We build garden machines that a large retail group sells under its own labels, on contracts that it reopens every year. It wants a robotic lawn mower with a charging dock for next season.

1. Volume: 30,000 sets a year, each a mower and its dock.
2. It keeps lawns of up to 700 m² inside the pegged boundary wire that we already supply. The cut is 180 mm wide, with heights from 25 to 50 mm at least.
3. It climbs slopes of 30%.
4. It runs at 28 V for an hour per charge, at a mean draw of 50 W, then docks and charges unaided. Our outdoor adapter feeds the dock with 32 V, 1.8 A at most.
5. The mower is at most 650 x 420 x 250 mm and 9.5 kg with its battery. The dock is at most 700 x 520 x 230 mm.
6. Protection to IP56. Mower and dock stay outdoors in sun and rain all season.
7. It must pass IEC 60335-2-107. The blades stop within 2 s when the mower is stopped by hand or lifted, and feet are kept away from them.
8. A person can stop it with a flat hand, without aiming.
9. It notices what it runs into, and turns away.
10. The owner sets cutting height, times and a lock code on the machine, without tools.
11. A repair shop can change blades and battery with hand tools, without opening the space that holds the electronics.
12. Bearings, seals, fasteners and battery cells are standard sizes that several makers offer, so that we can change source between contracts.

The maker has an assembly line, a machine shop, a press shop and plastics moulding. It has regular suppliers of castings, sheet metal, tube, rubber, wire goods, sintered parts, motors, electronics and surface treatment.

The designer's answer:

## What the lawn asks of the drives

At the 9.5 kg limit the mower weighs 93 N. On a 30% slope (17°), with a rolling resistance of 0.1 assumed for grass, it needs 93 × (0.29 + 0.10) = 36 N. On 200 mm wheels that is 1.8 N m each.

At 0.5 m/s a 180 mm cut covers 0.18 × 0.5 × 3600 = 324 m² an hour. With about 1.6 h of charging after each hour, a day gives some 3,000 m², or four passes over 700 m². A wandering path needs that overlap.

## Two driven wheels and one that follows

The driven wheels stand at the rear, 322 mm apart, so the mower steers by their speeds. One caster runs 285 mm ahead, with the cutter between. The electronics lie in a sealed housing, and a loose shell floats over it.

| Choice | Taken | Rejected, and why |
|---|---|---|
| Wheel drive | 42 mm motor with 100:1 gearbox | Direct drive: the same motor gives about 0.03 N m, against 1.8 |
| Cutting height | Cutter motor rises and falls | Moving the wheels: three loaded supports slide instead of one |
| Blades | Three small swinging ones | Rigid bar, 180 x 18 x 2 mm: 6.3 J into a stone, against about 0.6 J from one 2.4 g blade |
| Charging | Contacts press down on the mower's back | Contacts on the rear face: about 12 N would push the parked mower outward, for the drives to hold |
| Collision | Whole shell moves | Wheel current alone: a light touch is missed |

## Torque at each axis

| Axis | Need | Available |
|---|---|---|
| Wheel | 1.8 N m | 3 rated, 4.5 peak, at 48 rpm |
| Cutter | to be tested in wet grass | 0.16 rated, 0.23 peak, at 2,900 rpm (49 W) |

If the rear pair carried everything, each wheel would take 47 N, 34.5 mm outboard of its bearing. The 12 mm shaft then sees 47 × 34.5 / 170 = 10 MPa there. Across the slope, a side push of 14 N at the tread adds 14 × 100 / 170 = 8 MPa. A 6801 bearing and a lip seal sit in a tubular housing bolted through the chassis wall. The gearbox's spigot and the bearing centre it before its screws are tightened.

## Moving a motor through a sealed floor

The cutter motor sits in a cup that slides on an 8 mm steel rod in two bronze bushes, 38 mm over all. A second rod stops it turning. A rubber bellows closes the chassis round the cup.

A drum with a 10 mm lead raises it. The owner's knob turns the drum five to one, so 288° covers 20 to 60 mm, with a tick every 5 mm. At the top setting the inserts in the disc clear the deck by 3.8 mm.

## Blades that stop

Disc, blades, inserts and rotor have about 2.4 × 10⁻⁴ kg m². Stopping from 304 rad/s in one second takes 0.07 N m on average, which the motor can give as a brake. A relay shorts its windings through resistors whenever it is unpowered, so a dead board also brakes.

The stop button swings on two arms, so a hand may land anywhere on it. Its 5° moves the switch 30 × sin 5° = 2.6 mm.

Lifting the nose lets the caster arm drop 8°, which carries a magnet about 11 mm down, away from its sensor. The arm's pivot lies 16 mm above the caster's axle and 45 mm behind it. On a 25 mm step the wheel's push rises at 13/35.7 = 0.36, only just over 16/45. That is about the limit, since the arm's own weight also pulls it down; a lower step presses the arm firmly up. The front guard's edge, 23 mm up, meets a 25 mm step before the caster does.

## Pieces, materials and processes

At 30,000 a year moulds and dies are justified. Moulded pieces need draft, even walls and steps on which the mould can shut.

| Pieces | Material | Process |
|---|---|---|
| Shell, upper housing, stop button, lid catch, magnet holders, hub caps, dock tower, hood and hatch | ASA, for sunlight | injection moulding |
| Lid, hinge cover | PC | injection moulding, polished |
| Chassis, deck, guards, nose, battery cover, dock base | PP-GF30 | injection moulding |
| Rims, drive housings, motor cup, blade disc, caster arm and fork | PA6-GF30, for stiffness | injection moulding |
| Caster halves | PP | injection moulding, welded |
| Height screw; knob and mount sockets | acetal; PA6 | injection moulding |
| Tyres; shell mounts and bellows | rubber; EPDM | rubber moulding |
| Disc hub | aluminium 6061-T6 | turning |
| Blades | stainless 420 | stamping, hardening, grinding |
| Charging plates | brass C260, nickel plated | stamping |
| Blade screws, caster pins | stainless 304 | cold heading |
| Dock contacts, stop springs | stainless 304 | wire forming |
| Gaskets, battery pad, keypad film | NBR, EPDM, foam, PET | die cutting |
| Five boards | FR4 | reflow soldering |

Motors, battery, bearings, seals, rods, bushes, switches, magnets and standard fasteners are bought.

## Keeping water out, and leads in

A 4 mm foam cord in the seam is squeezed to 2.8 mm by 16 screws. Film covers the keys, bonded washers seal the drives' bolts and the screws that pass through the upper housing, and a membrane lets the housing breathe.

Most leads end in plugs on the main board. The cutter's lead leaves the cup's open top in a loop that allows 40 mm of travel. Leads from the upper housing are over 200 mm long, so they can be plugged in before it closes. The dock's board is potted.

## Assembly and service

Rods, switch and sensors go into the chassis first, then the drives, bellows, cutter carriage and boards. The upper housing closes it. Battery, nose with caster, deck with guards, and disc follow from below. Wheels and shell come last.

To change the battery, a repairer removes the disc (three screws), the deck (four) and the battery cover (four). The sealed housing stays shut. Blades need one screw each.

## Verdict on each need

1. **Volume:** the chosen processes suit 30,000 a year, but the output isn't shown; cycle times, mould cavities and the line's pace have to be worked out. Tooling is not costed.
2. **Lawn and cut:** 180 mm and 20 to 60 mm, met against 180 mm and 25 to 50 mm. 700 m² is to be tested, and so is keeping inside the boundary wire, which the dock feeds and coils on the nose board sense.
3. **Slope:** torque met, 3 against 1.8 N m. Grip on wet grass is to be tested.
4. **Running and charging:** seven cells × 3.6 V × 3 Ah = 76 Wh, an hour and a half at 50 W. Cells of 2 Ah would give 50 Wh, just one hour and with no margin for ageing. To be tested. The pack's mean voltage is 25 V; it gives 28 V only near full charge. Eight cells would average 28.8 V but fill at 33.6 V, above the adapter's 32 V: does the buyer accept seven? Charging takes 1.5 A of the adapter's 1.8 A. Whether the mower finds the dock and its contacts unaided is to be tested. Each contact presses with an estimated 6 N, which falls as tyres wear.
5. **Size and mass:** the mower is 574 x 377 x 228 mm and 8.3 kg, the dock about 610 x 462 x 203 mm. Met, against 650 x 420 x 250 mm and 9.5 kg, and 700 x 520 x 230 mm.
6. **IP56 and sunlight:** to be tested. The long seam and the bellows are the likeliest leaks. At the cutter motor's shaft only the bearings' own seals keep water out; if a jet passes them, it needs a lip seal.
7. **Safety standard:** missed when only the rear is lifted. The blades should stop in about a second; to be tested, as is the foot probe. Lifting only the rear does not drop the caster, so the main board carries a tilt sensor to catch that. It must ignore 17° slopes both up and down, so on a mower facing uphill the rear could first rise 285 × sin 34° = 159 mm. The shell must also rise on its rear posts, which hold it down without play, far enough to trip a sensor. How long their necks must be for that, without false stops on rough ground, has to be worked out and tested.
8. **Flat-hand stop:** to be tested. The button is 86 x 37 mm and stands 6 mm above the lid's catch and the shell's edge behind it. Its front edge sinks 54 × sin 5° = 4.7 mm, so 6 - 4.7 = 1.3 mm still stands out when it is fully pressed. With a top level with them, the palm would have to press it in below them.
9. **Collisions:** missed for low obstacles. At the nose the shell's edge is 140 mm up, so lower obstacles strike fixed pieces and show only in the wheel current; to be tested. The shell's front must reach lower; how far has to be worked out, and tested on uneven ground. The shell's float of about 7 mm signals a blow but cannot absorb it, and it senses fore-and-aft knocks best.
10. **Settings without tools:** height met, 20 to 60 mm by the knob under the lid. Keys and display are there for times and lock code, but their software isn't shown and has to be written and tested.
11. **Service:** met, though a battery takes eleven screws.
12. **Standard sizes:** met for bearings, shaft seals, O-ring, cells and bought fasteners. The bellows, the cut gaskets, the blade screws, the caster's pins and the cutter motor's stepped shaft are made to drawing. Will the buyer accept such seals, screws and pins?

## Rear lifts and low obstacles

The model that follows lacks the rising shell named under 7 and the lower shell front named under 9. Both hold up its release.

design.py (build123d, millimetres) builds the pieces and their assembly, and ends with product, the parts list, where each made piece names the folder of its shop programs. Its other words: bodies: what moves as one, the first standing still; joins: how the copies of a body hold; joints: a tree, each at 0 in the pose drawn; holds_by: the pair that keeps a setting, or hand, or load; loose: taken away before the rest moves; lifted: off the floor for this move; stops: copies that meet at the end of a range; couples: gears, screws, belts and cables; followers: pushed along until they touch; springs: their two ends; cables: drawn only; order: each copy with the way it comes from, and how far; show: about six seconds of the product at work; bends: pressed aside as the other moves; yearly: how many are made in a year; spec: the ratings, loads, sizes and flows of such a product; drives: what moves each axis; tools: tool points with their payload; unit: two parts of one bought reducer or screw. Part 1 of 4:

FILE: design.py
"""Robotic lawn mower with a 180 mm cut, standing in its charging dock."""

import functools
import math

from build123d import *

# The mower's pieces are measured from the ground under its axle: x forward, y left. Outlines list their left half as (x, y, corner radius).

DRAFT, RIB_DRAFT = 1.0, 0.6
WALL, THIN = 3.0, 2.5
COVE, THIN_COVE, ROOT_COVE = 1.5, 1.2, 0.8  # inside corners of walls, of thin walls, and at the roots of ribs
SHUT_OFF = 4.0  # the lean of a face on which a mould's halves meet
BOSS_D, PILOT_D, CLEAR_D = 8.0, 2.8, 3.9  # for 3.5 screws in plastics
SMALL_BOSS_D, SMALL_PILOT_D, SMALL_CLEAR_D = 6.5, 2.3, 3.3  # for 2.9 screws and M3
M4_CLEAR_D, GLUE = 4.4, 0.1
FACE_GAP, SEAL_T = 0.4, 0.8  # a motor's face gasket and a sealing washer, as they are squeezed
STOP_PAD_D = 6.6  # the lands that a screw clamps through, inside a gasket
LIFT = 6.0  # the dock's floor, which the wheels stand on

SIDE_Y, SIDE_LEAN = 190.5, 0.032  # the fenders' side wall: its y at the ground, and its lean


def on_side(*places):
    return [(x, SIDE_Y - SIDE_LEAN * z, z) for x, z in places]


# Shell: the creases and edges of its left half, as (x, y, z). Panels are ruled between them.
HEM = [(406, 0, 140), (404, 35, 139), (395, 75, 137), (375, 106, 133), (331, 132, 125), (261, 157, 114), (195, 175, 106), *on_side((137, 100))]
SHOULDER = [(404, 0, 165), (402, 35, 165), (393, 74, 165), (373, 104, 164), (329, 130, 162), (258, 155, 158), (186, 174, 154), *on_side((117, 150))]
BAND_OUT = [(353, 0, 190), (352, 26, 190), (346, 54, 190), (330, 80, 192), (292, 100, 195), (230, 119, 198), (160, 132, 201), (89, 138, 202), (30, 126, 211), (-28, 112, 212), (-74, 101, 201), (-106, 96, 175), (-126, 95, 144)]
BAND_IN = [(325, 0, 192), (324, 21, 192), (320, 42, 193), (308, 61, 195), (279, 76, 199), (226, 91, 204), (158, 102, 208), (86, 103, 212), (28, 94, 216), (-26, 82, 215), (-74, 72, 207)]
OPENING = [(306, 0, 182), (305, 17, 182), (301, 34, 183), (291, 50, 184), (267, 67, 188), (218, 82, 192), (155, 91, 195), (90, 89, 199), (46, 80, 204), (14, 66, 209), (-10, 48, 215), (-24, 25, 220), (-29, 0, 222)]
BRIDGE = [BAND_IN[-1], (-90, 39, 214), (-96, 0, 217)]
DOCK_PORT = [BAND_IN[-1], (-104, 81, 177), (-125, 88, 143)]
RIDGE = [BAND_OUT[7], (42, 135, 218), (-8, 127, 224), (-60, 118, 216), (-103, 113, 187), (-127, 112, 146)]
FENDER = [SHOULDER[-1], *on_side((88, 189), (48, 210), (0, 218), (-50, 205), (-91, 175), (-111, 138))]
ARCH = on_side((126, 99), (106, 147), (80, 179), (44, 200), (0, 207), (-44, 195), (-82, 167), (-100, 134), (-106, 110), (-110, 63))
REAR_HEM = [(-145, 171, 63), (-158, 116, 63), (-161, 98, 63), (-162, 89, 63), (-168, 0, 63)]
REAR_CREASE = [(-143, 168, 121), (-156, 115, 121), (-159, 97, 121), (-160, 88, 121), (-166, 0, 121)]
SILL = [DOCK_PORT[-1], (-130, 45, 142), (-131, 0, 142)]
CORNER_FOOT, CORNER_HEAD = on_side((-121, 63), (-118, 110))
SHELL_WALL, SHELL_FLOAT, REAR_RIBS = 3.5, (-7.5, 7.1), (10, 80, 108, 136)

MOUNTS, MOUNT_TURNS, MOUNT_RISES = [(304, 103), (-71, 107)], (-5, 23), (0, 12)  # the rubber posts, how their ears are turned, and how far they stand above the seam
SOCKET_Z, SOCKET_SCREW_X, MOUNT_NECK_D, MOUNT_HEAD_D = 158, 20, 9, 12
HOLDER, HOLDER_SCREW_Y, HOLDER_T, HOLDER_H = (-153, 43, 66), 16, 6, 28
HOLDER_REACH, BUMP_MAGNET = 21, (12, 4)  # the tongue that stands the magnet face on to its sensor

# Lid, catch and stop button
PANEL_Z, LID_Z, LID_LEAN = 180, 183, 26
LID = [(22, 0, 0), (22, 20, 90), (37, 64, 48), (122, 83, 300), (215, 73, 260), (297, 38, 48), (297, 0, 0)]
DOME_APEX, DOME_LONG_R, DOME_CROSS_R = (20, 220), 1900, 360
HINGE_X, HINGE_D, HINGE_HALF, HINGE_COVER_R, LID_NOTCH_X, LID_OPEN = 276, 6, 35, 18, 267, 110
HINGE_SCREWS, HINGE_RIBS, LID_REST = [(HINGE_X, 23), (HINGE_X, -23)], (HINGE_X - 6, HINGE_X + 6), (295.8, 298, 11)
CATCH_HALF, CATCH_FRONT_X, CATCH_T, CATCH_BADGE = 39, 70, 1.7, (45, 64, -29, 29, 2)
CATCH_MAGNET, CATCH_MAGNET_D, CATCH_LIP_X, CATCH_LIP_HALF = (17.3, 0), 8, 28, 20
STOP = [(-21, 0, 0), (-21, 17, 40), (-5, 43, 14), (16, 43, 7), (7, 0, 110)]
STOP_RIM_Z, STOP_TOP_Z, STOP_WALL = 184.5, 228, 2.2  # its top stands 6 above the lid's catch and the shell's edge, for a flat hand
STOP_PIVOT, STOP_PIN_D, STOP_ARM_Y, STOP_TAIL_X, STOP_SWING = (-38, 202.5), 5, 30, -55, 5
STOP_POSTS, STOP_SEAT_Z, STOP_SPRING, STOP_SWITCH, PLUNGER_TRAVEL = [(-3, 24), (-3, -24)], 200, (10, 0.7), (-8, 0), 3

# Chassis and upper housing
TUB = [(-121, 0, 0), (-121, 62, 16), (-40, 96, 30), (40, 96, 30), (94, 112, 80), (165, 112, 120), (245, 87, 150), (354, 78, 24), (354, 0, 0)]
SEAM_Z, SEAM_GAP, FLANGE, REAR_FLANGE, SEAM_EAR_H, TUB_WALL = 130, 4, 7, 2.5, 6, 3.2
CORD_D, CORD_INSET, CORD_SQUEEZE, GROOVE_Z, LIP_T = 4, -0.8, 1.2, (129, 133.5), 2  # the seal between the halves, and its groove
REAR_FLOOR_Z, MID_FLOOR_Z, NOSE_FLOOR_Z = 48, 74, 114
TUB_SIDE = [(-150, REAR_FLOOR_Z, 0), (12, REAR_FLOOR_Z, 8), (26, MID_FLOOR_Z, 6), (226, MID_FLOOR_Z, 8), (229, NOSE_FLOOR_Z, 4), (380, NOSE_FLOOR_Z, 0), (380, 160, 0), (-150, 160, 0)]
SEAM_SCREWS = [(-100, 82), (-40, 105), (57, 112), (130, 122), (200, 112), (268, 95), (334, 90), (364, 35)]
SEAM_DOWELS, SEAM_PAD_D, SEAM_DOWEL_H = SEAM_SCREWS[3:4], 7, 1.5  # these pads stand in slots of the ears and square the halves
ROD_SOCKET_D, SLOT_PLAY = 8.3, 0.4  # the first guide rod's round socket locates the upper housing; the second rod and the dowels have this much more room each way across the mower
HOUSING_LEAN, HOUSING_TOP_Z, HOUSING_CHAMFER, HUMP_LEAN = 8, 157, 5, 22
PLATEAU = [(-62, 0, 0), (-62, 52, 20), (20, 76, 150), (122, 87, 300), (215, 77, 260), (299, 41, 48), (299, 0, 0)]
SADDLE, SADDLE_Z = [(-61, 0, 0), (-61, 51, 20), (8, 71, 9), (8, 48, 9), (-7, 46, 10), (-25, 18, 40), (-25, 0, 0)], 197  # rises round the stop button
CHARGE_PLATE, CHARGE_SIZE, CHARGE_T, CHARGE_RECESS, CHARGE_SCREW = (-92, 24), 32, 0.8, 0.5, 10.5
CHARGE_FIELD, CHARGE_FIELD_Z = (-112, -68.5, -52, 52, 7), HOUSING_TOP_Z + 1
RAIN_STUDS = [(129, -87), (141, -87)]
KEYS, KEY_D, DISPLAY, DISPLAY_SIZE = [(88, -26), (88, 0), (88, 26), (66, -14), (66, 14)], 14, (118, 0), (22, 46)
FILM, FILM_T = (44, 144, -50, 50, 8), 0.18
POWER_SWITCH, BUMP_POSTS, BUMP_Z = (-110, 33), [(-110, 44), (-110, -44)], 70
BATTERY_X, BATTERY_SIZE, BATTERY_ROOF_Z, BATTERY_PLUG, SOCKET_FLAT, PAD_T = -59, (72, 80, 38), 87.6, (-42, 0), 5.3, 4
BATTERY_BAY = [(BATTERY_X + x, y, r) for x, y, r in [(-37, 0, 0), (-37, 41, 5), (-12, 41, 4), (-12, 52, 6), (12, 52, 6), (12, 41, 4), (37, 41, 5), (37, 0, 0)]]  # with room for a finger on each side
VENT = (-8, 62)  # lets the housing breathe
COVER_HALF, COVER_SCREWS, COVER_GAP = (42, 59), [(BATTERY_X + x, y) for x in (-25, 25) for y in (-51, 51)], 1.3

# Boards: middle (x, y, z), length and width, and the holes from the middle
BOARD_T = 1.6
MAIN_BOARD = (-10, 0, 126), (124, 136), [(-56, 30), (-56, -30), (56, 61), (56, -61)]
CHARGER_BOARD = (-89, 10, 126), (30, 104), [(-1, 26), (-1, -46)]
NOSE_BOARD = (311, 0, 126), (30, 124), [(0, 56), (0, -56)]
KEY_BOARD = (94, 0, 168.8), (92, 88), [(x, y) for x in (-41, 41) for y in (-39, 39)]
DOCK_BOARD = (-146, 0, 188), (56, 76), [(-22, 32), (-22, -32), (22, 0)]
SOCKETS = {"battery": (-64, 0), "switch": (-64, 16), "charger": (-64, -17), "left bump": (-63, 45), "right bump": (-63, -45), "stop": (-4, -62), "nose": (14, -62),
           "left": (43, 41), "right": (43, -41), "cutter": (43, 16), "keypad": (45, -12)}  # on the main board
CHARGER_SOCKETS = {"plates": (-99, 24), "main": (-89, -26)}
NOSE_SOCKET, KEY_SOCKET, RAIN_PADS, PLUG_H, MOTOR_PLUG_H = (303, -24), (53, -12), [(120, -39), (126, -39)], 10, 18
DOCK_PADS = {"supply": [(-168, 3), (-168, -3)], "loop": [(-168, -10), (-168, -15)], "contact x": -144}

# Deck and guards
CUTTER = (128, 0)
DECK = [(-127, 0, 0), (-127, 68, 16), (130, 125, 160), (205, 101, 60), (236, 78, 50), (283, 72, 6), (292, 57, 2), (236, 57, 2), (236, 0, 0)]
DECK_Z, DECK_RIM_Z, DISH_R, DISH_ROOF_Z, CHANNEL_X, CHANNEL_HALF, DECK_POCKET, DECK_POCKET_R = 35, 45, (105, 93), 71, 231, 52, (132, 68), 21.5
DECK_REAR_SCREWS, DECK_FRONT_SCREWS, DECK_DRAINS = [(-108, 56), (-108, -56)], [(214, 33), (214, -33)], [(-106, 0), (-89, 0)]
GUARD_CENTRE, GUARD_R, GUARD_Z, GUARD_SCREWS = (132, 0), (112, 176), (46, 51, 72), [(112, 111), (184, 97), (247, 65)]
GUARD_INSIDE = [(98, 200, 0), (98, 106, 0), (135, 108, 60), (184, 94, 70), (216, 60, 30), (290, 58, 0), (290, 200, 0)]
GUARD_RIBS_X, GUARD_RIBS_Y, COMB_R, COMB_ANGLES, COMB_TIP_Z = range(137, 249, 37), (118, 142), 173, (26, *range(32, 89, 8)), 15
GUARD_FIN, GUARD_FIN_Y = [(111, 58), (98, 58), (98, GUARD_Z[0]), (73, 20), (73, COMB_TIP_Z), (104, COMB_TIP_Z)], 165  # in front of the wheel
NOSE, NOSE_BAND_Z, NOSE_LEG_X, NOSE_WELL = [(233, 0, 0), (233, 72, 3), (385, 72, 34), (391, 0, 400)], 84, (292, 342), (325, 55.6)
NOSE_SCREWS = [(338, 42), (338, -42), (242, 78), (242, -78)]
FRONT_GUARD, FRONT_GUARD_INSIDE = [(294, 0, 0), (294, 71, 2), (377, 71, 30), (383, 0, 400)], [(280, 0, 0), (280, 56, 0), (367, 56, 18), (372, 0, 400)]
FRONT_GUARD_Z, FRONT_GUARD_SCREWS = (23, 36, 45), [(x, y) for x in (304, 331) for y in (63, -63)]
FRONT_NOTCHES = [(381, 0, 0), (380, 28, 4), (373, 55, 35), (350, 70, 85), (325, 70, 90)]  # (x, y, heading)

# Drives and wheels
AXLE_Z, WHEEL_R, WHEEL_Y, WHEEL_W, TREAD_R, CLEATS, CLEAT_W = 100, 100, 143, 36, 92, 26, 10
RIM_R, RIM_FLANGE_R, HUB_END, CAP_FLOOR, CAP_WALL, CAP_COVE, HOOK_R, HOOK_W = (77.5, 81), 84, 19, 16, 2, 1, 50, 6
TYRE_STRETCH, RIM_KEYS, RIM_KEY, RIM_KEY_Z, RIM_KEY_START = 1.7, 13, (1.5, 4), (5, 12, 20), 10  # a key's height and width, and its foot, shoulder and the end of its lead-in
CAP_POCKET = [(21, 0, 0), (21, 9, 0), (36, 35, 0), (53, 39, 0), (67, 13, 0), (67, 0, 0)]
CAP_VEE = [(22, 0, 0), (66, -14, 0), (66, 14, 0)]
PAD_Y, PAD_GAP, DRIVE_FLANGE, DRIVE_BOLTS, DRIVE_TUBE_D, DRIVE_END_Y = 96.4, 0.8, (32, 25, 4), [(x, y) for x in (-25, 25) for y in (-18, 18)], 50, 138
DRIVE_COLUMNS, DRIVE_COLUMN_D, GEARBOX_SPIGOT_D = (26, 154, 206, 334), 5.4, 17.8
GEARBOX_D, GEARBOX_Y, GEARBOX_PCD, GEAR_RATIO, WHEEL_MOTOR_Y, SHAFT_D, SHAFT_FLATS = 42, (76, 121), 35, 100, 28, 12, 10
WHEEL_BEARING_Y, WHEEL_SEAL_Y, SEAL_D = 124, 129.5, 22

# Cutter, drawn at the middle of its heights
CUT_Z, CUT_TRAVEL, DISC_D, DISC_T, DISC_Z, HUB_PCD, DISC_DIMPLES = 40, 20, 140, 3, 41.3, 36, (41, 60)
INSERT_HOLE_D, INSERT_H, INSERT_FLANGE, INSERT_MOUTH, INSERT_PROUD = 5.6, 5.2, (8, 0.8), (4.2, 1), 0.1  # flanged M4 inserts, which stand through the plastic
BLADE, BLADE_HOLE_D, BLADE_HOLE_X, BLADE_PIVOT_R, BLADE_BEVEL = (36, 18, 0.6), 6.3, 7.5, 64, 15
HUB_D, HUB_FLANGE_T, HUB_BOSS_D, HUB_H, HUB_RECESS, SET_SCREW_X, SET_SCREW_Z = 48, 11, 20, 18, (13, 4), 16, 7
CUP_R, CUP_Z, CUP_FLOOR_Z, COLLAR_H, MOTOR_D, MOTOR_H, MOTOR_PCD, MOTOR_SHAFT_D, SHOULDER_D = 30, (54, 131), 63, 12, 50, 58, 36, 8, 10
SLEEVE_R, SLEEVE_TOP_Z, BELLOWS_R, BELLOWS_FOLDS, BELLOWS_WALL, CUFF_Z, CUFF_H, TIE = 33.5, 86, (33.5, 46), 4, 1.2, (78, 120), 8, (4.8, 1.2)
SCREW_OFFSET, SCREW_R, SCREW_LEAD, SCREW_STARTS, SCREW_FOOT_Z, SCREW_COLLAR_Z, NECK_D, NECK_RING_Z = 60, (10, 12.5), 10, 2, 94, 164, 14, 174
SCREW_END_PLAY = 0.6  # between the collar and its bearing, for three moulded lengths and their warming
NUT_H, NUT_PLAY, NUT_SPAN, KNOB_D, KNOB_Z, KNOB_POST_D, MODULE, PINION_TEETH, RING_TEETH = 10, 0.3, 80, 68, (181, 191.5), 7.4, 1, 12, 60
RODS, ROD_D, ROD_Z, GUIDE_Z, BUSH = [(50, 24), (50, -24)], 8, (77, 177), (112, 150), (12, 8)  # the carriage runs on the first rod in two bushes; the second keeps it from turning

# Caster
CASTER_X, CASTER_R, CASTER_W, CASTER_AXLE_D, FORK_Y = 285, 38, 50, 6, (25.4, 38)
STEM_X, STEM_D, CROWN_Z, ARM_Z, ARM_HUB_Z, ARM_HALF, ARM_LUG_X, ARM_LUG_D, ARM_DROP, ARM_MAGNET_X = 297, 8, 80, 110, 92, 39, 275, 7.6, 8, 314
ARM_PIVOT, ARM_PIN_D, NOSE_LUG_Y = (240, 54), 6, (39.4, 44.4)  # the pivot lies so low that a step of up to 25 mm presses the arm onto its upper stop

# Dock, measured from the ground that it lies on
DOCK_FLOOR = [(-213, 0, 0), (-213, 152, 30), (-150, 190, 0), (-60, 212, 0), (258, 209, 0), (374, 192, 108), (387, 0, 1200)]
DOCK_RIM = [(-190, 0, 0), (-190, 120, 150), (-168, 217, 70), (-60, 228, 300), (20, 228, 0), (20, 196, 0), (-146, 196, 34), (-146, 0, 0)]
DOCK_GUIDE = [(-27, 200, 6), (-5, 230, 8), (278, 231, 10), (278, 204, 10), (212, 190.5, 200), (-5, 189, 8)]
DOCK_PEDESTAL = [(-218, 0, 0), (-218, 15, 0), (-225, 19, 0), (-225, 60, 40), (-212, 109, 14), (-161, 124, 9), (-173, 0, 600)]
DOCK_LEAN, DOCK_RIM_Z, DOCK_GUIDE_Z, PEDESTAL_Z, DOCK_PLATE_Z, DOCK_POSTS, DOCK_POST_Z = 2.5, 50, 85, 82, (1.5, 4), [(-152, 189), (-79, 211)], 74
LANE_HALF, LANE_X, RAMP = 87, (-131, 350), ((-40, 4), (-152, 31))
TRACK_RIBS, STUD_ROWS, CHEVRONS, PEG_HOLES, PEG_D = range(-40, 273, 8), range(282, 380, 12), range(-27, 240, 64), [(50, 135), (302, 137), (-198, 130)], 10
WIRE_SLOTS, WIRE_SLOT_Y, WIRE_WAY_Y, GUIDE_CREASES, DOCK_EDGE_R = range(-88, 290, 123), (-45, -17), (-36, -32), range(62, 200, 64), 2
RAMP_ARROW = [(-103, -165), (-80, -143), (-88, -143), (-88, -105), (-118, -105), (-118, -143), (-126, -143)]
DOCK_SPRUE = (-4, 0)
TERMINALS, TERMINAL_Z, TOWER_SCREWS, TOWER_LEAD, TOWER_LEAD_D = (6, -6), 30, [(-193, y) for y in (54, 30, -30, -54)], (-190, 0), 12
TOWER_WEB_Y, TOWER_WEB_H = 42, 17  # the webs that carry the hood's arm
TRAY_X, TRAY_Z, RESIN_Z = (-176, -116), 194.5, 194  # the tray between them, in which the board is potted
NOTCH_X, NOTCH_Z, NOTCH_HALF = -206, 53, (56, 77)  # where the hood's back runs down into the pedestal
HOOD = [(-218, 0, 0), (-218, 75, 0), (-135, 75, 90), (-76, 33, 38), (-76, 0, 0)]
HOOD_Z, HOOD_CHAMFER, HOOD_REAR_R, HOOD_BAND_X, HOOD_SCREWS = (178, 192, 203), 19, 38, -188, [(-150, 50), (-150, -50), (-106, 0)]
TOWER = [(-206, 0, 0), (-206, 52, 8), (-197, 69, 5), (-189, 69, 5), (-179, 51, 8), (-179, 0, 0)]
HATCH_HALF, HATCH_TOP_Z, HATCH_X, HATCH_SCREW, SUPPLY_Z, PLUG = 52, 139, -217.5, (-12, 123), 59, (-197, 145)
GATE_GAP = 0.8  # between a gated edge and its neighbour, for the gate's stub
WIRE_D, WIRE_EYE_R, WIRE_EYE_TURN, WIRE_EYE_X, WIRE_R, WIRE_DIP, WIRE_RISE = 2, 3.2, 270, -158, 6, 12, 45


def pair(places):
    """Each place and its twin on the other side of the centre line."""
    return [(p[0], side * p[1], *p[2:]) for p in places for side in (1, -1)]


def whole(half):
    """A symmetric outline from its left half; an end on the centre line without a radius is no corner."""
    half = [p for p in half if p[1] or p[2]]
    return half + [(x, -y, r) for x, y, r in reversed(half) if y]


def rectangle(x0, x1, y0, y1, r=0):
    return [(x0, y0, r), (x1, y0, r), (x1, y1, r), (x0, y1, r)]


def polar(r, degrees, centre=(0, 0)):
    return centre[0] + r * math.cos(math.radians(degrees)), centre[1] + r * math.sin(math.radians(degrees))


def moved_in(corners, inset):
    """Corners (x, y, radius), anticlockwise, of the outline that lies inset further in."""
    corners = [(*c, 0)[:3] for c in corners]
    if sum(a[0] * b[1] - a[1] * b[0] for a, b in zip(corners, corners[1:] + corners[:1])) < 0:
        corners = corners[::-1]
    points, out = [Vector(x, y) for x, y, _ in corners], []
    for k, (p, (_, _, r)) in enumerate(zip(points, corners)):
        a, b = (p - points[k - 1]).normalized(), (points[(k + 1) % len(points)] - p).normalized()
        p = p + Vector(-a.Y - b.Y, a.X + b.X) * (inset / (1 + a.dot(b)))
        out.append((p.X, p.Y, max(r - inset * math.copysign(1, a.cross(b).Z), 0) if r else 0))
    return out


def outline(corners, inset=0.0):
    """The face inside rounded corners."""
    corners = moved_in(corners, inset)
    points, bends, edges = [Vector(x, y) for x, y, _ in corners], [], []
    for k, (p, (_, _, r)) in enumerate(zip(points, corners)):
        a, b = (p - points[k - 1]).normalized(), (points[(k + 1) % len(points)] - p).normalized()
        half_turn = math.radians(a.get_angle(b)) / 2
        run = r * math.tan(half_turn)
        bends.append((p - a * run, p + (b - a).normalized() * (r / math.cos(half_turn) - r), p + b * run) if run else (p, p, p))
    for (a, mid, b), following in zip(bends, bends[1:] + bends[:1]):
        if a != b:
            edges.append(Edge.make_three_point_arc(a, mid, b))
        edges.append(Edge.make_line(b, following[0]))
    return Face(Wire(edges))


def lean(height, draft=DRAFT):
    return abs(height) * math.tan(math.radians(draft))


def prism(corners, z0, z1, draft=DRAFT, inset=0.0):
    """An outline at z0, drawn up or down to z1 and narrowing by its draft."""
    face = outline(corners if z1 > z0 else [(c[0], -c[1], *c[2:]) for c in corners], inset)
    solid = Solid.extrude_taper(face, (0, 0, abs(z1 - z0)), draft) if draft else Solid.extrude(face, (0, 0, abs(z1 - z0)))
    return solid.moved(Location((0, 0, z0), (0 if z1 > z0 else 180, 0, 0)))


def across(corners, y0, y1, inset=0.0):
    """A side view (x, z, radius) drawn across from y0 to y1."""
    return Solid.extrude((Plane.XZ * outline(corners, inset)).moved(Location((0, y0, 0))), (0, y1 - y0, 0))


def turned(corners, centre=(0, 0), inset=0.0):
    """A half section (r, z, radius) turned about an upright axis."""
    return Solid.revolve(Plane.XZ * outline(corners, inset), 360, Axis.Z).moved(Location((*centre, 0)))


def pins(places, d, z0, z1, draft=RIB_DRAFT):
    """Round bosses or holes, d across at z0 and narrowing toward z1."""
    planes = [Plane((p[0], p[1], z0), z_dir=(0, 0, z1 - z0)) for p in places]
    if not draft:
        return [Solid.make_cylinder(d / 2, abs(z1 - z0), plane) for plane in planes]
    return [Solid.make_cone(d / 2, d / 2 - lean(z1 - z0, draft), abs(z1 - z0), plane) for plane in planes]


def slots(places, d, z0, z1, draft=RIB_DRAFT):
    """Holes that are d across at z0, drawn out along y."""
    return [prism(square(p, d / 2, d / 2 + SLOT_PLAY, d / 2 - 0.2), z0, z1, draft) for p in places]


def rod(d, start, end):
    way = Vector(end) - Vector(start)
    return Solid.make_cylinder(d / 2, way.length, Plane(start, z_dir=way))


def rib(a, b, t, z0, z1, end_draft=RIB_DRAFT):
    """A rib from a to b, t thick at its root z0."""
    way, up = Vector(b) - Vector(a), Vector(0, 0, z1 - z0).normalized()
    side, ends = lean(z1 - z0, RIB_DRAFT), lean(z1 - z0, end_draft)
    normal = way.normalized().cross(up)
    plane = Plane(Vector(*a, z0) - normal * (t / 2), x_dir=way, z_dir=normal)
    return Solid.make_wedge(way.length, abs(z1 - z0), t, ends, side, way.length - ends, t - side, plane)


def block(x0, x1, y0, y1, z0, z1):
    return Solid.make_box(x1 - x0, y1 - y0, z1 - z0, Plane((x0, y0, z0)))


def round_z(shapes, count, start=0.0):
    return [s.rotate(Axis.Z, start + k * 360 / count) for s in shapes for k in range(count)]


def mirrored(shapes):
    return [*shapes, *(s.mirror(Plane.XZ) for s in shapes)]


def square(centre, half_x, half_y, r=0):
    return rectangle(centre[0] - half_x, centre[0] + half_x, centre[1] - half_y, centre[1] + half_y, r)


def bolt_circle(d, count, start=0.0):
    return [polar(d / 2, start + k * 360 / count) for k in range(count)]


def board_holes(board):
    (x, y, _), _, holes = board
    return [(x + u, y + v) for u, v in holes]


def posts(places, d, root, tip):
    """Bosses that are d across at their tips."""
    return pins(places, d + 2 * lean(tip - root, RIB_DRAFT), root, tip)


def pilots(places, face, depth, d=PILOT_D):
    """Blind holes for thread-forming screws, from a face; depth is signed."""
    return pins(places, d, face, face + depth)


def lead_in(place, d, z, way, size=0.5):
    """The chamfer at the mouth of a bore that runs up (1) or down (-1) from z."""
    return Solid.make_cone(d / 2 + size, d / 2 - 0.2, size + 0.2, Plane((*place, z), z_dir=(0, 0, way)))


def bores(places, d, z0, z1):
    return pins(places, d, z0, z1, 0)


def sharp_edges(shape, sense, low=-math.inf, high=math.inf):
    """The inside (-1) or outside (1) corners of a shape that lie between two heights."""
    sides, edges = {}, []
    for face in shape.faces():
        for edge in face.edges():
            sides.setdefault(edge, []).append(face)
    for edge, faces in sides.items():
        if all(low - 0.01 < end.Z < high + 0.01 for end in edge.vertices()):
            a, b = (face.normal_at(edge @ 0.5) for face in (faces[0], faces[-1]))
            if sense * a.cross(b).dot(edge % 0.5) > 0.2:
                edges.append(edge)
    return edges


def coved(shape, r, *heights):
    """The shape with its inside corners rounded."""
    return shape.fillet(r, sharp_edges(shape, -1, *heights))


def blunt(room, r, *heights):
    """A room with its corners rounded, so that it leaves coves when it is cut out."""
    return room.fillet(r, sharp_edges(room, 1, *heights))


def swung(point, pivot, degrees):
    """Where a point (x, z) comes to lie when it swings forward and down about a pivot."""
    return polar(math.dist(point, pivot), math.degrees(math.atan2(point[1] - pivot[1], point[0] - pivot[0])) - degrees, pivot)


def toothed(teeth, root, tip, thinner, z0, z1):
    """A spur gear of 20 degrees, or the room inside a ring gear; its teeth are thinner by this much at the pitch circle."""
    pitch, pressure = MODULE * teeth / 2, math.radians(20)
    base = pitch * math.cos(pressure)
    radii = max(root, base), pitch, tip
    halves = [math.degrees((math.pi * MODULE / 2 - thinner) / (2 * pitch) + math.tan(pressure) - pressure - math.tan(a) + a) for a in (math.acos(base / r) for r in radii)]
    tooth = [Edge.make_three_point_arc(*(polar(r, side * half) for r, half in zip(radii, halves))) for side in (1, -1)]
    tooth += [Edge.make_three_point_arc(*(polar(r, a) for a in angles)) for r, angles in ((tip, (-halves[2], 0, halves[2])), (root, (halves[0], 180 / teeth, 360 / teeth - halves[0])))]
    tooth += [Edge.make_line(polar(root, side * halves[0]), polar(base, side * halves[0])) for side in (1, -1) if root < base]
    return Solid.extrude(Face(Wire.combine(round_z(tooth, teeth))[0]), (0, 0, z1 - z0)).moved(Location((0, 0, z0)))


# ---- Shell

SHELL_LINES = [HEM, SHOULDER, BAND_OUT, BAND_IN, OPENING, BRIDGE, DOCK_PORT, RIDGE, FENDER, ARCH, REAR_HEM, REAR_CREASE, SILL]
SHELL_PANELS = [
    (HEM, SHOULDER), (SHOULDER, BAND_OUT[:8]), (BAND_OUT[:11], BAND_IN), (BAND_IN, OPENING[:11]),  # skirt, shoulder, band, well
    (BRIDGE, OPENING[10:]), (BAND_OUT[10:], DOCK_PORT),  # bridge, side of the dock port
    (FENDER, RIDGE), (RIDGE, BAND_OUT[7:]),  # fender and its inner facet
    (ARCH[:2], [HEM[-1], FENDER[0]]), (ARCH[1:8], FENDER), (ARCH[7:9], [FENDER[-1], CORNER_HEAD]), (ARCH[8:], [CORNER_HEAD, CORNER_FOOT]),  # side wall round the arch
    ([CORNER_FOOT, REAR_HEM[0]], [CORNER_HEAD, REAR_CREASE[0]]), (REAR_HEM, REAR_CREASE),  # bumper
    ([CORNER_HEAD, REAR_CREASE[0]], [FENDER[-1], FENDER[-1]]), (REAR_CREASE[:2], [FENDER[-1], RIDGE[-1]]),  # its chamfer
    (REAR_CREASE[1:3], [RIDGE[-1], BAND_OUT[-1]]), (REAR_CREASE[2:4], [BAND_OUT[-1], SILL[0]]), (REAR_CREASE[3:], SILL)]
SHELL_HEM = [HEM, [HEM[-1], ARCH[0]], ARCH[:2], ARCH[1:8], ARCH[7:9], ARCH[8:], [ARCH[-1], CORNER_FOOT], [CORNER_FOOT, REAR_HEM[0]], REAR_HEM]
SHELL_WINDOWS = [OPENING[:11], OPENING[10:], BRIDGE, DOCK_PORT, SILL]


def crease(points, place=Vector):
    """The stretch of a shell line between its first and last point, square to the centre plane where it ends there; place moves the points."""
    line = next((line for line in SHELL_LINES if points[0] in line and points[-1] in line and points[0] != points[-1]), None)
    if not line:
        return Edge.make_line(place(points[0]), place(points[-1]))
    twins = [p for p in line if p[1]]
    before, after = twins[::-1] if not line[0][1] else [], twins[::-1] if not line[-1][1] else []
    marks, flip = [0], lambda v: Vector(v.X, -v.Y, v.Z)
    drawn = [*(flip(Vector(p)) for p in before), *map(Vector, line), *(flip(Vector(p)) for p in after)]
    for a, b in zip(drawn, drawn[1:]):
        marks.append(marks[-1] + (b - a).length ** 0.8)
    spline = Edge.make_spline([*(flip(place(p)) for p in before), *map(place, line), *(flip(place(p)) for p in after)], parameters=marks)
    return spline.trim(place(points[0]), place(points[-1]))


def panel(a, b, place=Vector):
    if b[0] == b[-1]:
        return Face(Wire.make_polygon([place(p) for p in (a[0], a[-1], b[0])]))
    face = Face.make_surface_from_curves(crease(a, place), crease(b, place))
    if len(a) > 2 and face.geom_type == GeomType.BSPLINE:
        surface = face.geom_adaptor()
        surface.IncreaseDegree(surface.UDegree(), 3)
        for v in (0.25, 0.5, 0.75):
            surface.InsertVKnot(v, 1, 1e-9)
    return face


@functools.cache
def shell_inside():
    """For each point of the shell's lines, its twin on the inner face."""
    normals, inward = {}, {}
    for a, b in SHELL_PANELS:
        face = panel(a, b)
        middle = face.position_at(0.5, 0.5)
        sense = math.copysign(1, face.normal_at(middle).dot(Vector(100, 0, 0) - middle))
        for row, other in ((a, b), (b, a)):
            for k, p in enumerate(row):
                facing = Vector(other[round(k * (len(other) - 1) / (len(row) - 1))])
                near = Vector(p) + (facing - Vector(p)) * 0.05 + (middle - Vector(p)) * 0.01
                normals.setdefault(p, []).append(face.normal_at(near) * sense)
                inward[p] = inward.get(p, Vector()) + ((near if p[1] else facing) - Vector(p)).normalized()
    steps = {}
    for p, faces in normals.items():
        step = Vector()
        for _ in range(12):
            step += sum((n * (SHELL_WALL - n.dot(step)) for n in faces), Vector()) / len(faces)
        steps[p] = step
    for edge in SHELL_WINDOWS:  # the windows' edges lean back, so that the core forms them
        line = crease(edge)
        for p in edge:
            way = line.tangent_at(Vector(p))
            back = (inward[p] - way * way.dot(inward[p])).normalized()
            while (rim := way.cross(steps[p]).normalized()).Z * math.copysign(1, rim.dot(back)) < 0.06:
                steps[p] += back * 0.1
    return {p: Vector(p) + Vector(s.X, s.Y if p[1] else 0, s.Z) for p, s in steps.items()}


def shell_skins():
    """The outer panels, the inner panels and the edges between them, for the left half."""
    inner = shell_inside().__getitem__
    rims = [Face.make_surface_from_curves(crease(edge), crease(edge, inner)) for edge in SHELL_HEM + SHELL_WINDOWS]
    return [panel(a, b) for a, b in SHELL_PANELS], [panel(a, b, inner) for a, b in SHELL_PANELS], rims


def sewn(half):
    """The solid that these faces and their mirror images enclose."""
    solid = Solid(Shell(Face.sew_faces(mirrored(half))[0]))
    return solid if solid.volume > 0 else Solid(solid.wrapped.Reversed())


MOUNT_FEET = pair([(x, y, rise) for (x, y), rise in zip(MOUNTS, MOUNT_RISES)])
SOCKET_SCREWS = [(x + dx, y, rise) for x, y, rise in MOUNT_FEET for dx in (-SOCKET_SCREW_X, SOCKET_SCREW_X)]
HOLDER_SCREWS = pair([(HOLDER[0], HOLDER[1] + dy) for dy in (-HOLDER_SCREW_Y, HOLDER_SCREW_Y)])
BUMP_MAGNET_Z = BUMP_Z + 4  # level with the Hall element: 16 mT at rest, 10 mT when the shell is pushed back by 3 mm


def shell_fittings(ceiling):
    """The bosses and ribs under the shell, each ending half way through its wall."""
    def roof(x, y):
        point, normal = max((hit for face in ceiling for hit in face.find_intersection_points(Axis((x, y, 0), (0, 0, 1)))), key=lambda hit: hit[0].Z)
        return point, normal * math.copysign(1, normal.Z)

    def rear_wall(line, y):
        return min(crease(line).positions([k / 200 for k in range(201)]), key=lambda p: abs(p.Y - y))

    fittings = []
    for x, y, tip in [*((x, y, SOCKET_Z + rise + WALL) for x, y, rise in SOCKET_SCREWS), *((x, y, HOLDER[2] + HOLDER_H) for x, y in HOLDER_SCREWS)]:
        if y > 0:
            point, normal = roof(x, y)
            boss = posts([(x, y)], BOSS_D - 1, point.Z + 12, tip)[0].cut(*pilots([(x, y)], tip, min(point.Z - tip - 1, 30)))
            fittings.append(boss.split(Plane(point + normal * SHELL_WALL / 2, z_dir=normal), Keep.BOTTOM))
    (x, y), foot = MOUNTS[0], SOCKET_Z + WALL + 2
    for start, length, heading in (((x + SOCKET_SCREW_X + 2.5, y), 36, 0), ((x, y + 10), 20, 90)):  # ribs at the front sockets
        head = [(length * k / 3, roof(*polar(length * k / 3, heading, start))[0].Z + SHELL_WALL / 2) for k in (3, 2, 1, 0)]
        web = rib((0, 0), (length, 0), 2, foot + 30, foot) & across([(0, foot), (length, foot), *head], -3, 3)
        fittings.append(web.solid().moved(Location((*start, 0), (0, 0, heading))))
    for y in REAR_RIBS:
        foot, head = rear_wall(REAR_HEM, y), rear_wall(REAR_CREASE, y)
        point, normal = roof(head.X + 9, y)
        side = [(foot.X + SHELL_WALL / 2, foot.Z + 4), (foot.X + 8, foot.Z + 4), (head.X + 14, head.Z + 12), (head.X + SHELL_WALL / 2 + 0.4, head.Z + 12)]
        web = rib((foot.X - 2, y), (foot.X + 25, y), THIN, head.Z + 12, foot.Z) & across(side, y - 3, y + 3)
        fittings.append(web.solid().split(Plane(point + normal * SHELL_WALL / 2, z_dir=normal), Keep.BOTTOM))
    return mirrored(fittings)


def make_shell():
    outer, inner, rims = shell_skins()
    folds = [(x, side * y, z) for x, y, z in (shell_inside()[line[3]] for line in (FENDER, RIDGE)) for side in (1, -1)]
    with BuildPart() as shell:
        add(sewn(outer + inner + rims))
        fillet([edge for edge in sharp_edges(shell.part, -1) if min(map(edge.distance_to, folds)) < 0.1], COVE)  # inside the fenders, where the skin folds most
        add(shell_fittings(inner))
    return shell.part


def make_shell_mount():
    """A rubber post with a nut in its foot and a barbed head."""
    seat, neck, head = SOCKET_Z - SEAM_Z, MOUNT_NECK_D / 2, MOUNT_HEAD_D / 2
    with BuildPart() as mount:
        add(turned([(0, 0), (9, 0), (9, 8, 1), (6, 11, 3), (6, seat - 6, 3), (9, seat - 3, 1), (9, seat), (neck, seat), (neck, seat + WALL), (head, seat + WALL), (head, seat + WALL + 1.5), (3, seat + WALL + 7, 1), (0, seat + WALL + 7)]))
        add(bores([(0, 0)], 5, 0, 6), mode=Mode.SUBTRACT)
    return mount.part


def make_mount_socket():
    screws = [(-SOCKET_SCREW_X, 0), (SOCKET_SCREW_X, 0)]
    with BuildPart() as socket:
        add(prism([(-46, 0, 5.5), (0, -13, 30), (46, 0, 5.5), (0, 13, 30)], 0, WALL))
        add([*bores([(0, 0)], MOUNT_NECK_D, 0, WALL), *bores(screws, CLEAR_D, 0, WALL), Solid.make_cone(MOUNT_NECK_D / 2 + 1, MOUNT_NECK_D / 2, 1)], mode=Mode.SUBTRACT)
    return socket.part


def make_magnet_holder():
    screws, (d, t) = [(0, -HOLDER_SCREW_Y), (0, HOLDER_SCREW_Y)], BUMP_MAGNET
    tip, floor = HOLDER_REACH + t / 2 + 1.5, BUMP_MAGNET_Z - HOLDER[2] - d / 2
    with BuildPart() as holder:
        add(prism([(-7, -9, 2), (tip, -8, 1.5), (tip, 8, 1.5), (-7, 9, 2)], HOLDER_T, 0))
        add([prism(square((1.5, 0), 6, 6, 2), HOLDER_T, THIN), prism(square((13, 0), 3.5, 5.8, 1), HOLDER_T, THIN)], mode=Mode.SUBTRACT)
        add(mirrored([prism([(-6, 7, 0), (6, 7, 0), (6, HOLDER_SCREW_Y + 6, 5.5), (-6, HOLDER_SCREW_Y + 6, 5.5)], HOLDER_T, HOLDER_T - THIN)]))
        add([*pins(screws, 11.5, HOLDER_T, HOLDER_H), prism(square((HOLDER_REACH, 0), t / 2 + 1.4, d / 2 + 1.8, 1.5), HOLDER_T, floor + d - 2)])  # sleeves, and the magnet's pocket
        add([*pins(screws, 7.4, HOLDER_T - THIN, HOLDER_H - THIN), *bores(screws, CLEAR_D, HOLDER_T, HOLDER_H), prism(square((HOLDER_REACH, 0), t / 2 + 0.15, d / 2 + 0.2), floor + d - 2, floor, RIB_DRAFT)], mode=Mode.SUBTRACT)
    return holder.part


# ---- Lid and stop button

def lid_body(inset=0.0):
    """The lid as a solid, running on below its rim; inset moves its faces in."""
    x, top = DOME_APEX
    drop = DOME_CROSS_R - inset - math.sqrt((DOME_CROSS_R - inset) ** 2 - 100 ** 2)
    crown = Edge.make_three_point_arc((x, -100, top - inset - drop), (x, 0, top - inset), (x, 100, top - inset - drop))
    section = Face(Wire([crown, *Wire.make_polygon([crown @ 1, (x, 100, 120), (x, -100, 120), crown @ 0], close=False).edges()]))
    swing = Axis((x, 0, top - DOME_LONG_R), (0, 1, 0))
    sides = prism(whole(LID), LID_Z - 6, top + 2, LID_LEAN, inset / math.cos(math.radians(LID_LEAN)) - lean(6, LID_LEAN))
    return (sides & Solid.revolve(section.rotate(swing, -1), 11, swing)).solid()


def lid_notch():
    return prism(rectangle(LID_NOTCH_X, 320, -HINGE_HALF, HINGE_HALF), LID_Z + 30, LID_Z, inset=-lean(30))


def make_lid():
    cheek = [(HINGE_X - 28, HINGE_HALF + 1), (300, HINGE_HALF + 1), (300, 60), (HINGE_X - 4, 60), (HINGE_X - 4, HINGE_HALF + 4), (HINGE_X - 28, HINGE_HALF + 4)]
    with BuildPart() as lid:
        add(lid_body())
        with BuildPart(mode=Mode.SUBTRACT):
            add(blunt(lid_body(WALL), COVE, LID_Z))
            add(mirrored([prism(cheek, LID_Z + 26, LID_Z - 1, RIB_DRAFT)]), mode=Mode.SUBTRACT)  # carries the hinge pin
            add(prism(rectangle(LID_NOTCH_X + 0.5, 305, -HINGE_HALF - 4, HINGE_HALF + 4), LID_Z + 26, LID_Z - 1, SHUT_OFF + 1), mode=Mode.SUBTRACT)  # the room ends on a slope, where the mould shuts
        add(prism(rectangle(-50, HINGE_X + HINGE_D / 2 - 0.5, -150, 150), LID_Z, LID_Z + 50, LID_OPEN - 90), mode=Mode.INTERSECT)
        add(lid_notch(), mode=Mode.SUBTRACT)
        add(mirrored([rod(HINGE_D, (HINGE_X, HINGE_HALF - 5, LID_Z), (HINGE_X, HINGE_HALF + 6, LID_Z))]))  # hinge pins
    return lid.part


def lid_rest():
    """The ledge in front of the hinge, on which the open lid's notch lands."""
    back, front, half = LID_REST
    landing = lid_notch().rotate(Axis((HINGE_X, 0, LID_Z), (0, 1, 0)), LID_OPEN)
    return (prism(rectangle(back, front, -half, half), PANEL_Z - 1, PANEL_Z + 8, RIB_DRAFT) & landing).solid()


def catch_lip(z0, z1):
    """The plan of the finger lip, between two heights."""
    return prism(rectangle(CATCH_LIP_X, CATCH_BADGE[0] - 3, -CATCH_LIP_HALF, CATCH_LIP_HALF, 4), z0, z1)


CATCH_LIP_Z = DOME_APEX[1] + CATCH_T - 3.5, DOME_APEX[1] + CATCH_T - 0.9


def make_lid_catch():
    x = CATCH_MAGNET[0]
    with BuildPart() as catch:
        add(lid_body(-CATCH_T))
        add(prism(rectangle(0, CATCH_FRONT_X, -CATCH_HALF, CATCH_HALF), PANEL_Z, PANEL_Z + 50), mode=Mode.INTERSECT)
        add(prism(rectangle(x - 5.8, x + 11, -9, 9, 3), PANEL_Z, PANEL_Z + 5))  # the foot that the lid shuts on
        add(catch_lip(*CATCH_LIP_Z))  # a finger goes down in front of the stop button, and lifts the lid by this lip
        add(prism(rectangle(*CATCH_BADGE), PANEL_Z + 50, PANEL_Z + 30, 0).cut(lid_body(0.4 - CATCH_T)), mode=Mode.SUBTRACT)  # badge field
        add([lid_body(-GLUE / 2), *bores([CATCH_MAGNET], CATCH_MAGNET_D + GLUE, PANEL_Z, PANEL_Z + 3)], mode=Mode.SUBTRACT)
    return catch.part


def hinge_slots():
    r = HINGE_D / 2 + 0.2
    foot, head = r + lean(LID_Z - PANEL_Z, SHUT_OFF + 1), r - lean(r, SHUT_OFF + 1)
    return mirrored([across([(HINGE_X - foot, PANEL_Z), (HINGE_X + foot, PANEL_Z), (HINGE_X + head, LID_Z + r, r - 0.2), (HINGE_X - head, LID_Z + r, r - 0.2)], HINGE_HALF - 5, HINGE_HALF + 1)])


def make_hinge_cover():
    r = HINGE_COVER_R
    side = [(HINGE_X - r, PANEL_Z - 4), (HINGE_X + r + 2, PANEL_Z - 4), (HINGE_X + r - 2, LID_Z + r, r - 3), (HINGE_X - r + 2, LID_Z + r - 2, r - 1)]
    plan = whole([(HINGE_X - r - 5, 0, 0), (HINGE_X - r - 5, HINGE_HALF - 0.4, 0), (HINGE_X + 9, HINGE_HALF - 0.4, 10), (HINGE_X + r + 4, 12, 20), (HINGE_X + r + 4, 0, 0)])
    with BuildPart() as cover:
        add(across(side, -40, 40) & prism(plan, PANEL_Z, PANEL_Z + 30, 2))
        with BuildPart(mode=Mode.SUBTRACT):
            add(across(side, -40, 40, THIN) & prism(plan, PANEL_Z, PANEL_Z + 30, 2, THIN))
            add(posts(HINGE_SCREWS, SMALL_BOSS_D, PANEL_Z + 25, PANEL_Z), mode=Mode.SUBTRACT)
        add([*hinge_slots(), *pilots(HINGE_SCREWS, PANEL_Z, 16, SMALL_PILOT_D + 0.1)], mode=Mode.SUBTRACT)
    return cover.part

def stop_slots(rear=STOP[0][0] - WALL):
    """Under each arm, where the mould rises through the button's wall."""
    return mirrored([prism(rectangle(rear, STOP_SWITCH[0], STOP_ARM_Y - 2, STOP_ARM_Y + 2), STOP_RIM_Z, STOP_PIVOT[1], SHUT_OFF, -lean(STOP_PIVOT[1] - STOP_RIM_Z, SHUT_OFF))])


def make_stop_button():
    """It swings on two arms, so that it trips wherever it is pressed."""
    ceiling, (x, y), (pivot, axis) = STOP_TOP_Z - STOP_WALL, STOP_SWITCH, STOP_PIVOT
    side = [(STOP_TAIL_X, axis), (x, axis), (x, axis + 9), (pivot + 16, axis + 9), (STOP_TAIL_X + 0.1, axis + 4, 2)]
    with BuildPart() as button:
        add(prism(whole(STOP), STOP_RIM_Z, STOP_TOP_Z, 1.5))
        fillet(button.faces().sort_by(Axis.Z)[-1].edges(), 2)
        add(mirrored([across(side, 0, 50) & rib((STOP_TAIL_X - 2, STOP_ARM_Y), (0, STOP_ARM_Y), WALL, axis, axis + 10), rod(STOP_PIN_D, (pivot, STOP_ARM_Y - 3, axis), (pivot, STOP_ARM_Y + 12, axis))]))
        add([blunt(prism(whole(STOP), STOP_RIM_Z, ceiling, 1.5, STOP_WALL), THIN_COVE, ceiling), *stop_slots()], mode=Mode.SUBTRACT)
        add([rib((x - 4, y), (x + 4, y), 2, ceiling, PANEL_Z + 8), rib((x, y - 4), (x, y + 4), 2, ceiling, PANEL_Z + 8)])  # presses the switch
        add(posts(STOP_POSTS, 7.4, ceiling, ceiling - 3))  # centre the springs
        add(pins(STOP_POSTS, 4.6, ceiling - 3, ceiling), mode=Mode.SUBTRACT)
    return button.part


STOP_SCREWS, STOP_CLAMP_Z = pair([(STOP_PIVOT[0] - 6, STOP_ARM_Y + 8)]), STOP_PIVOT[1] + STOP_PIN_D / 2 + 0.15


def stop_bearings():
    """Open bearings for the stop button's pins, the bosses of the washers that close them, and the pads under its tails."""
    (x, z), r = STOP_PIVOT, STOP_PIN_D / 2 + 0.15
    seat = posts(STOP_SCREWS[:1], BOSS_D, SADDLE_Z - 1, STOP_CLAMP_Z)[0].fuse(rib((x - 6, STOP_ARM_Y + 3.3), (x + 6, STOP_ARM_Y + 3.3), 2.8, SADDLE_Z - 1, z + 2))
    slot = across([(x - r, z - r, r - 0.2), (x + r, z - r, r - 0.2), (x + r + 0.1, z + 5), (x - r - 0.1, z + 5)], STOP_ARM_Y, STOP_ARM_Y + 15)
    return mirrored([seat.cut(slot), *posts([(STOP_TAIL_X + 2, STOP_ARM_Y)], 4, SADDLE_Z - 1, z)])


# ---- Chassis and upper housing

SCREW_AT, RODS_AT = (CUTTER[0] + SCREW_OFFSET, 0), [(CUTTER[0] + x, y) for x, y in RODS]
KNOB_AT, KNOB_RATIO = (SCREW_AT[0] + MODULE * (RING_TEETH - PINION_TEETH) / 2, 0), RING_TEETH / PINION_TEETH
KNOB_TURN = 360 * CUT_TRAVEL / SCREW_LEAD / KNOB_RATIO  # each way from the middle, so all heights lie within one turn
CHARGE_SCREWS = pair([(CHARGE_PLATE[0] + CHARGE_SCREW, CHARGE_PLATE[1] + CHARGE_SCREW)])


def tub(inset=0.0):
    return (prism(whole(TUB), SEAM_Z, REAR_FLOOR_Z - 1, inset=inset) & across(TUB_SIDE, -130, 130, inset)).solid()


def drive_holes(y0, y1):
    """The left drive's opening and bolt holes."""
    return [rod(GEARBOX_D + 5.4, (0, y0, AXLE_Z), (0, y1, AXLE_Z)), *(rod(M4_CLEAR_D, (x, y0, AXLE_Z + z), (x, y1, AXLE_Z + z)) for x, z in DRIVE_BOLTS)]


def mount_ear(place, turn, rise):
    corners, seat = [(-27, -25, 0), (27, -25, 0), (0, 23, 12.5)], SEAM_Z + rise
    ear = prism(corners, SEAM_Z, SEAM_Z - 11).cut(prism(corners, SEAM_Z - 11, SEAM_Z - WALL, inset=THIN)).fuse(rib((0, -24), (0, -7), 2, SEAM_Z - 1, SEAM_Z - 10))
    if rise:
        ear = ear.fuse(*posts([(0, 0)], 18, SEAM_Z, seat)).cut(*pins([(0, 0)], 12.5, SEAM_Z - WALL, seat - WALL))
    return ear.cut(*bores([(0, 0)], M4_CLEAR_D, seat - WALL, seat)).rotate(Axis.Z, turn).moved(Location((*place, 0)))


def seam_band(width, z0, z1):
    """A ridge or a groove all round the seam, this wide at z0."""
    return prism(whole(TUB), z0, z1, inset=CORD_INSET - width / 2).cut(prism(whole(TUB), z1, z0, inset=CORD_INSET + width / 2 - lean(z1 - z0)))


def socket_stem(d, flat, z0, z1, centre=(0, 0)):
    """A round with one flat, which clocks it."""
    return bores([centre], d, z0, z1)[0].cut(block(centre[0] + flat, centre[0] + d, centre[1] - d, centre[1] + d, z0, z1))


def make_chassis():
    rear, mid, nose = (z + TUB_WALL for z in (REAR_FLOOR_Z, MID_FLOOR_Z, NOSE_FLOOR_Z))
    bay, roof, rod_posts = whole(BATTERY_BAY), BATTERY_ROOF_Z + WALL, GUIDE_Z[0] - CUT_TRAVEL
    on_bay, on_floor, board_z = board_holes(CHARGER_BOARD) + board_holes(MAIN_BOARD)[:2], board_holes(MAIN_BOARD)[2:], MAIN_BOARD[0][2]
    from_below = [(COVER_SCREWS + DECK_REAR_SCREWS, REAR_FLOOR_Z), (DECK_FRONT_SCREWS, MID_FLOOR_Z), (NOSE_SCREWS, NOSE_FLOOR_Z)]
    with BuildPart() as chassis:
        add(coved(tub().fuse(prism(whole(TUB), SEAM_Z, SEAM_Z - WALL, inset=-FLANGE)), COVE))
        add(mirrored([across(rectangle(-DRIVE_FLANGE[0], DRIVE_FLANGE[0], AXLE_Z, SEAM_Z - WALL), PAD_Y - 1, PAD_Y + 3)]), mode=Mode.SUBTRACT)
        add(pins(pair(SEAM_SCREWS), 10, SEAM_Z, SEAM_Z - SEAM_EAR_H, DRAFT))
        add(mirrored([mount_ear(*ear) for ear in zip(MOUNTS, MOUNT_TURNS, MOUNT_RISES)]))
        add(mirrored([across(rectangle(-DRIVE_FLANGE[0], DRIVE_FLANGE[0], AXLE_Z - DRIVE_FLANGE[1] - 1.7, SEAM_Z - 1), PAD_Y - 2.5, PAD_Y)]))  # pads for the drives
        add(blunt(tub(TUB_WALL), COVE, rear, nose), mode=Mode.SUBTRACT)
        add(seam_band(CORD_D + 2 * LIP_T - 0.4, SEAM_Z, GROOVE_Z[1]))
        add(blunt(seam_band(CORD_D + 0.1, *GROOVE_Z[::-1]), ROOT_COVE, GROOVE_Z[0], GROOVE_Z[0]), mode=Mode.SUBTRACT)
        # Battery bay, the collar for the bellows, and ribs round it
        add(prism(bay, rear - 1, roof, inset=-WALL))
        add([*posts([CUTTER], 2 * SLEEVE_R, mid, SLEEVE_TOP_Z), *(rib(polar(BELLOWS_R[1] + 2, a, CUTTER), polar(88, a, CUTTER), 2, mid, mid + 9) for a in (45, 90, 135, 225, 270, 315))])
        # Posts for the height screw, the guide rods, the boards and the sensors
        add([*pins([SCREW_AT], 20, mid, SCREW_FOOT_Z), *pins([SCREW_AT], 14.8, SCREW_FOOT_Z, SCREW_FOOT_Z + 14), *posts(RODS_AT, ROD_D + 6, mid, rod_posts)])
        fillet(sharp_edges(chassis.part, -1, rear, rear), THIN_COVE)
        fillet(sharp_edges(chassis.part, -1, mid, mid), ROOT_COVE)
        add([*posts(on_bay, SMALL_BOSS_D, roof, board_z), *posts(on_floor, SMALL_BOSS_D, mid, board_z),
             *posts(board_holes(NOSE_BOARD), SMALL_BOSS_D, nose, NOSE_BOARD[0][2]), *posts(BUMP_POSTS, SMALL_BOSS_D, rear, BUMP_Z),
             *(boss for places, z in from_below for boss in posts(places, BOSS_D, z + 1, z + 14))])
        add([blunt(prism(bay, REAR_FLOOR_Z, BATTERY_ROOF_Z), COVE, BATTERY_ROOF_Z), *pins([CUTTER], 2 * CUP_R + 2.3, MID_FLOOR_Z, SLEEVE_TOP_Z),
             *pins([SCREW_AT], 14, MID_FLOOR_Z, SCREW_FOOT_Z - WALL), *pins([SCREW_AT], 9, SCREW_FOOT_Z - WALL, SCREW_FOOT_Z + 11), *bores(RODS_AT, ROD_D - 0.05, ROD_Z[0], rod_posts),
             *pins(on_bay, 3, BATTERY_ROOF_Z, board_z - 12), *pins(on_floor, 3.6, MID_FLOOR_Z, board_z - 12)], mode=Mode.SUBTRACT)
        add([*pilots(on_bay + on_floor, board_z, -9.5, SMALL_PILOT_D), *pilots(board_holes(NOSE_BOARD), NOSE_BOARD[0][2], -9.5, SMALL_PILOT_D), *pilots(BUMP_POSTS, BUMP_Z, -18, SMALL_PILOT_D + 0.1),
             *(hole for places, z in from_below for hole in pilots(places, z, 12)),
             *bores(pair(SEAM_SCREWS), CLEAR_D, SEAM_Z - SEAM_EAR_H, SEAM_Z), *slots(pair(SEAM_DOWELS), SEAM_PAD_D + 0.2, SEAM_Z, SEAM_Z - SEAM_DOWEL_H),
             *bores([POWER_SWITCH], 6.2, REAR_FLOOR_Z, rear), *bores([VENT], 6, REAR_FLOOR_Z, rear), socket_stem(12.2, SOCKET_FLAT + 0.1, BATTERY_ROOF_Z, roof, BATTERY_PLUG), *mirrored(drive_holes(PAD_Y - 6, PAD_Y))], mode=Mode.SUBTRACT)
        add([lead_in(CUTTER, 2 * CUP_R + 2.1, SLEEVE_TOP_Z, -1), *(lead_in(place, ROD_D, rod_posts, -1) for place in RODS_AT)], mode=Mode.SUBTRACT)
        add(bores([POWER_SWITCH], 10, REAR_FLOOR_Z, REAR_FLOOR_Z + TUB_WALL - 3), mode=Mode.SUBTRACT)  # the switch takes a panel of 3
    return chassis.part


def housing_body(inset=0.0):
    rim, top = SEAM_Z + SEAM_GAP, HOUSING_TOP_Z - inset
    knee = HOUSING_TOP_Z - HOUSING_CHAMFER - inset / 2
    rain = ((RAIN_STUDS[0][0] + RAIN_STUDS[1][0]) / 2, RAIN_STUDS[0][1] + 5)
    return prism(whole(TUB), rim, knee, HOUSING_LEAN, inset).fuse(
        prism(whole(TUB), knee, top, 45, inset + lean(knee - rim, HOUSING_LEAN)),
        prism(whole(PLATEAU), knee - 1, PANEL_Z - inset, HUMP_LEAN, inset / math.cos(math.radians(HUMP_LEAN)) - lean(PANEL_Z - knee + 1, HUMP_LEAN)),
        prism(whole(SADDLE), PANEL_Z - inset - 1, SADDLE_Z - inset, 10, inset * 0.85),
        prism(square(rain, 14, 13, 6), knee - 1, PANEL_Z - inset, inset=inset))


def height_ticks():
    """One tick for each 5 mm of height, and a longer one for each 10."""
    steps, r = CUT_TRAVEL // 5, KNOB_D / 2 + 1
    return [block(r, r + (3 if k % 2 else 6), -0.6, 0.6, PANEL_Z - 0.4, PANEL_Z).rotate(Axis.Z, KNOB_TURN * k / steps).moved(Location((*KNOB_AT, 0))) for k in range(-steps, steps + 1)]
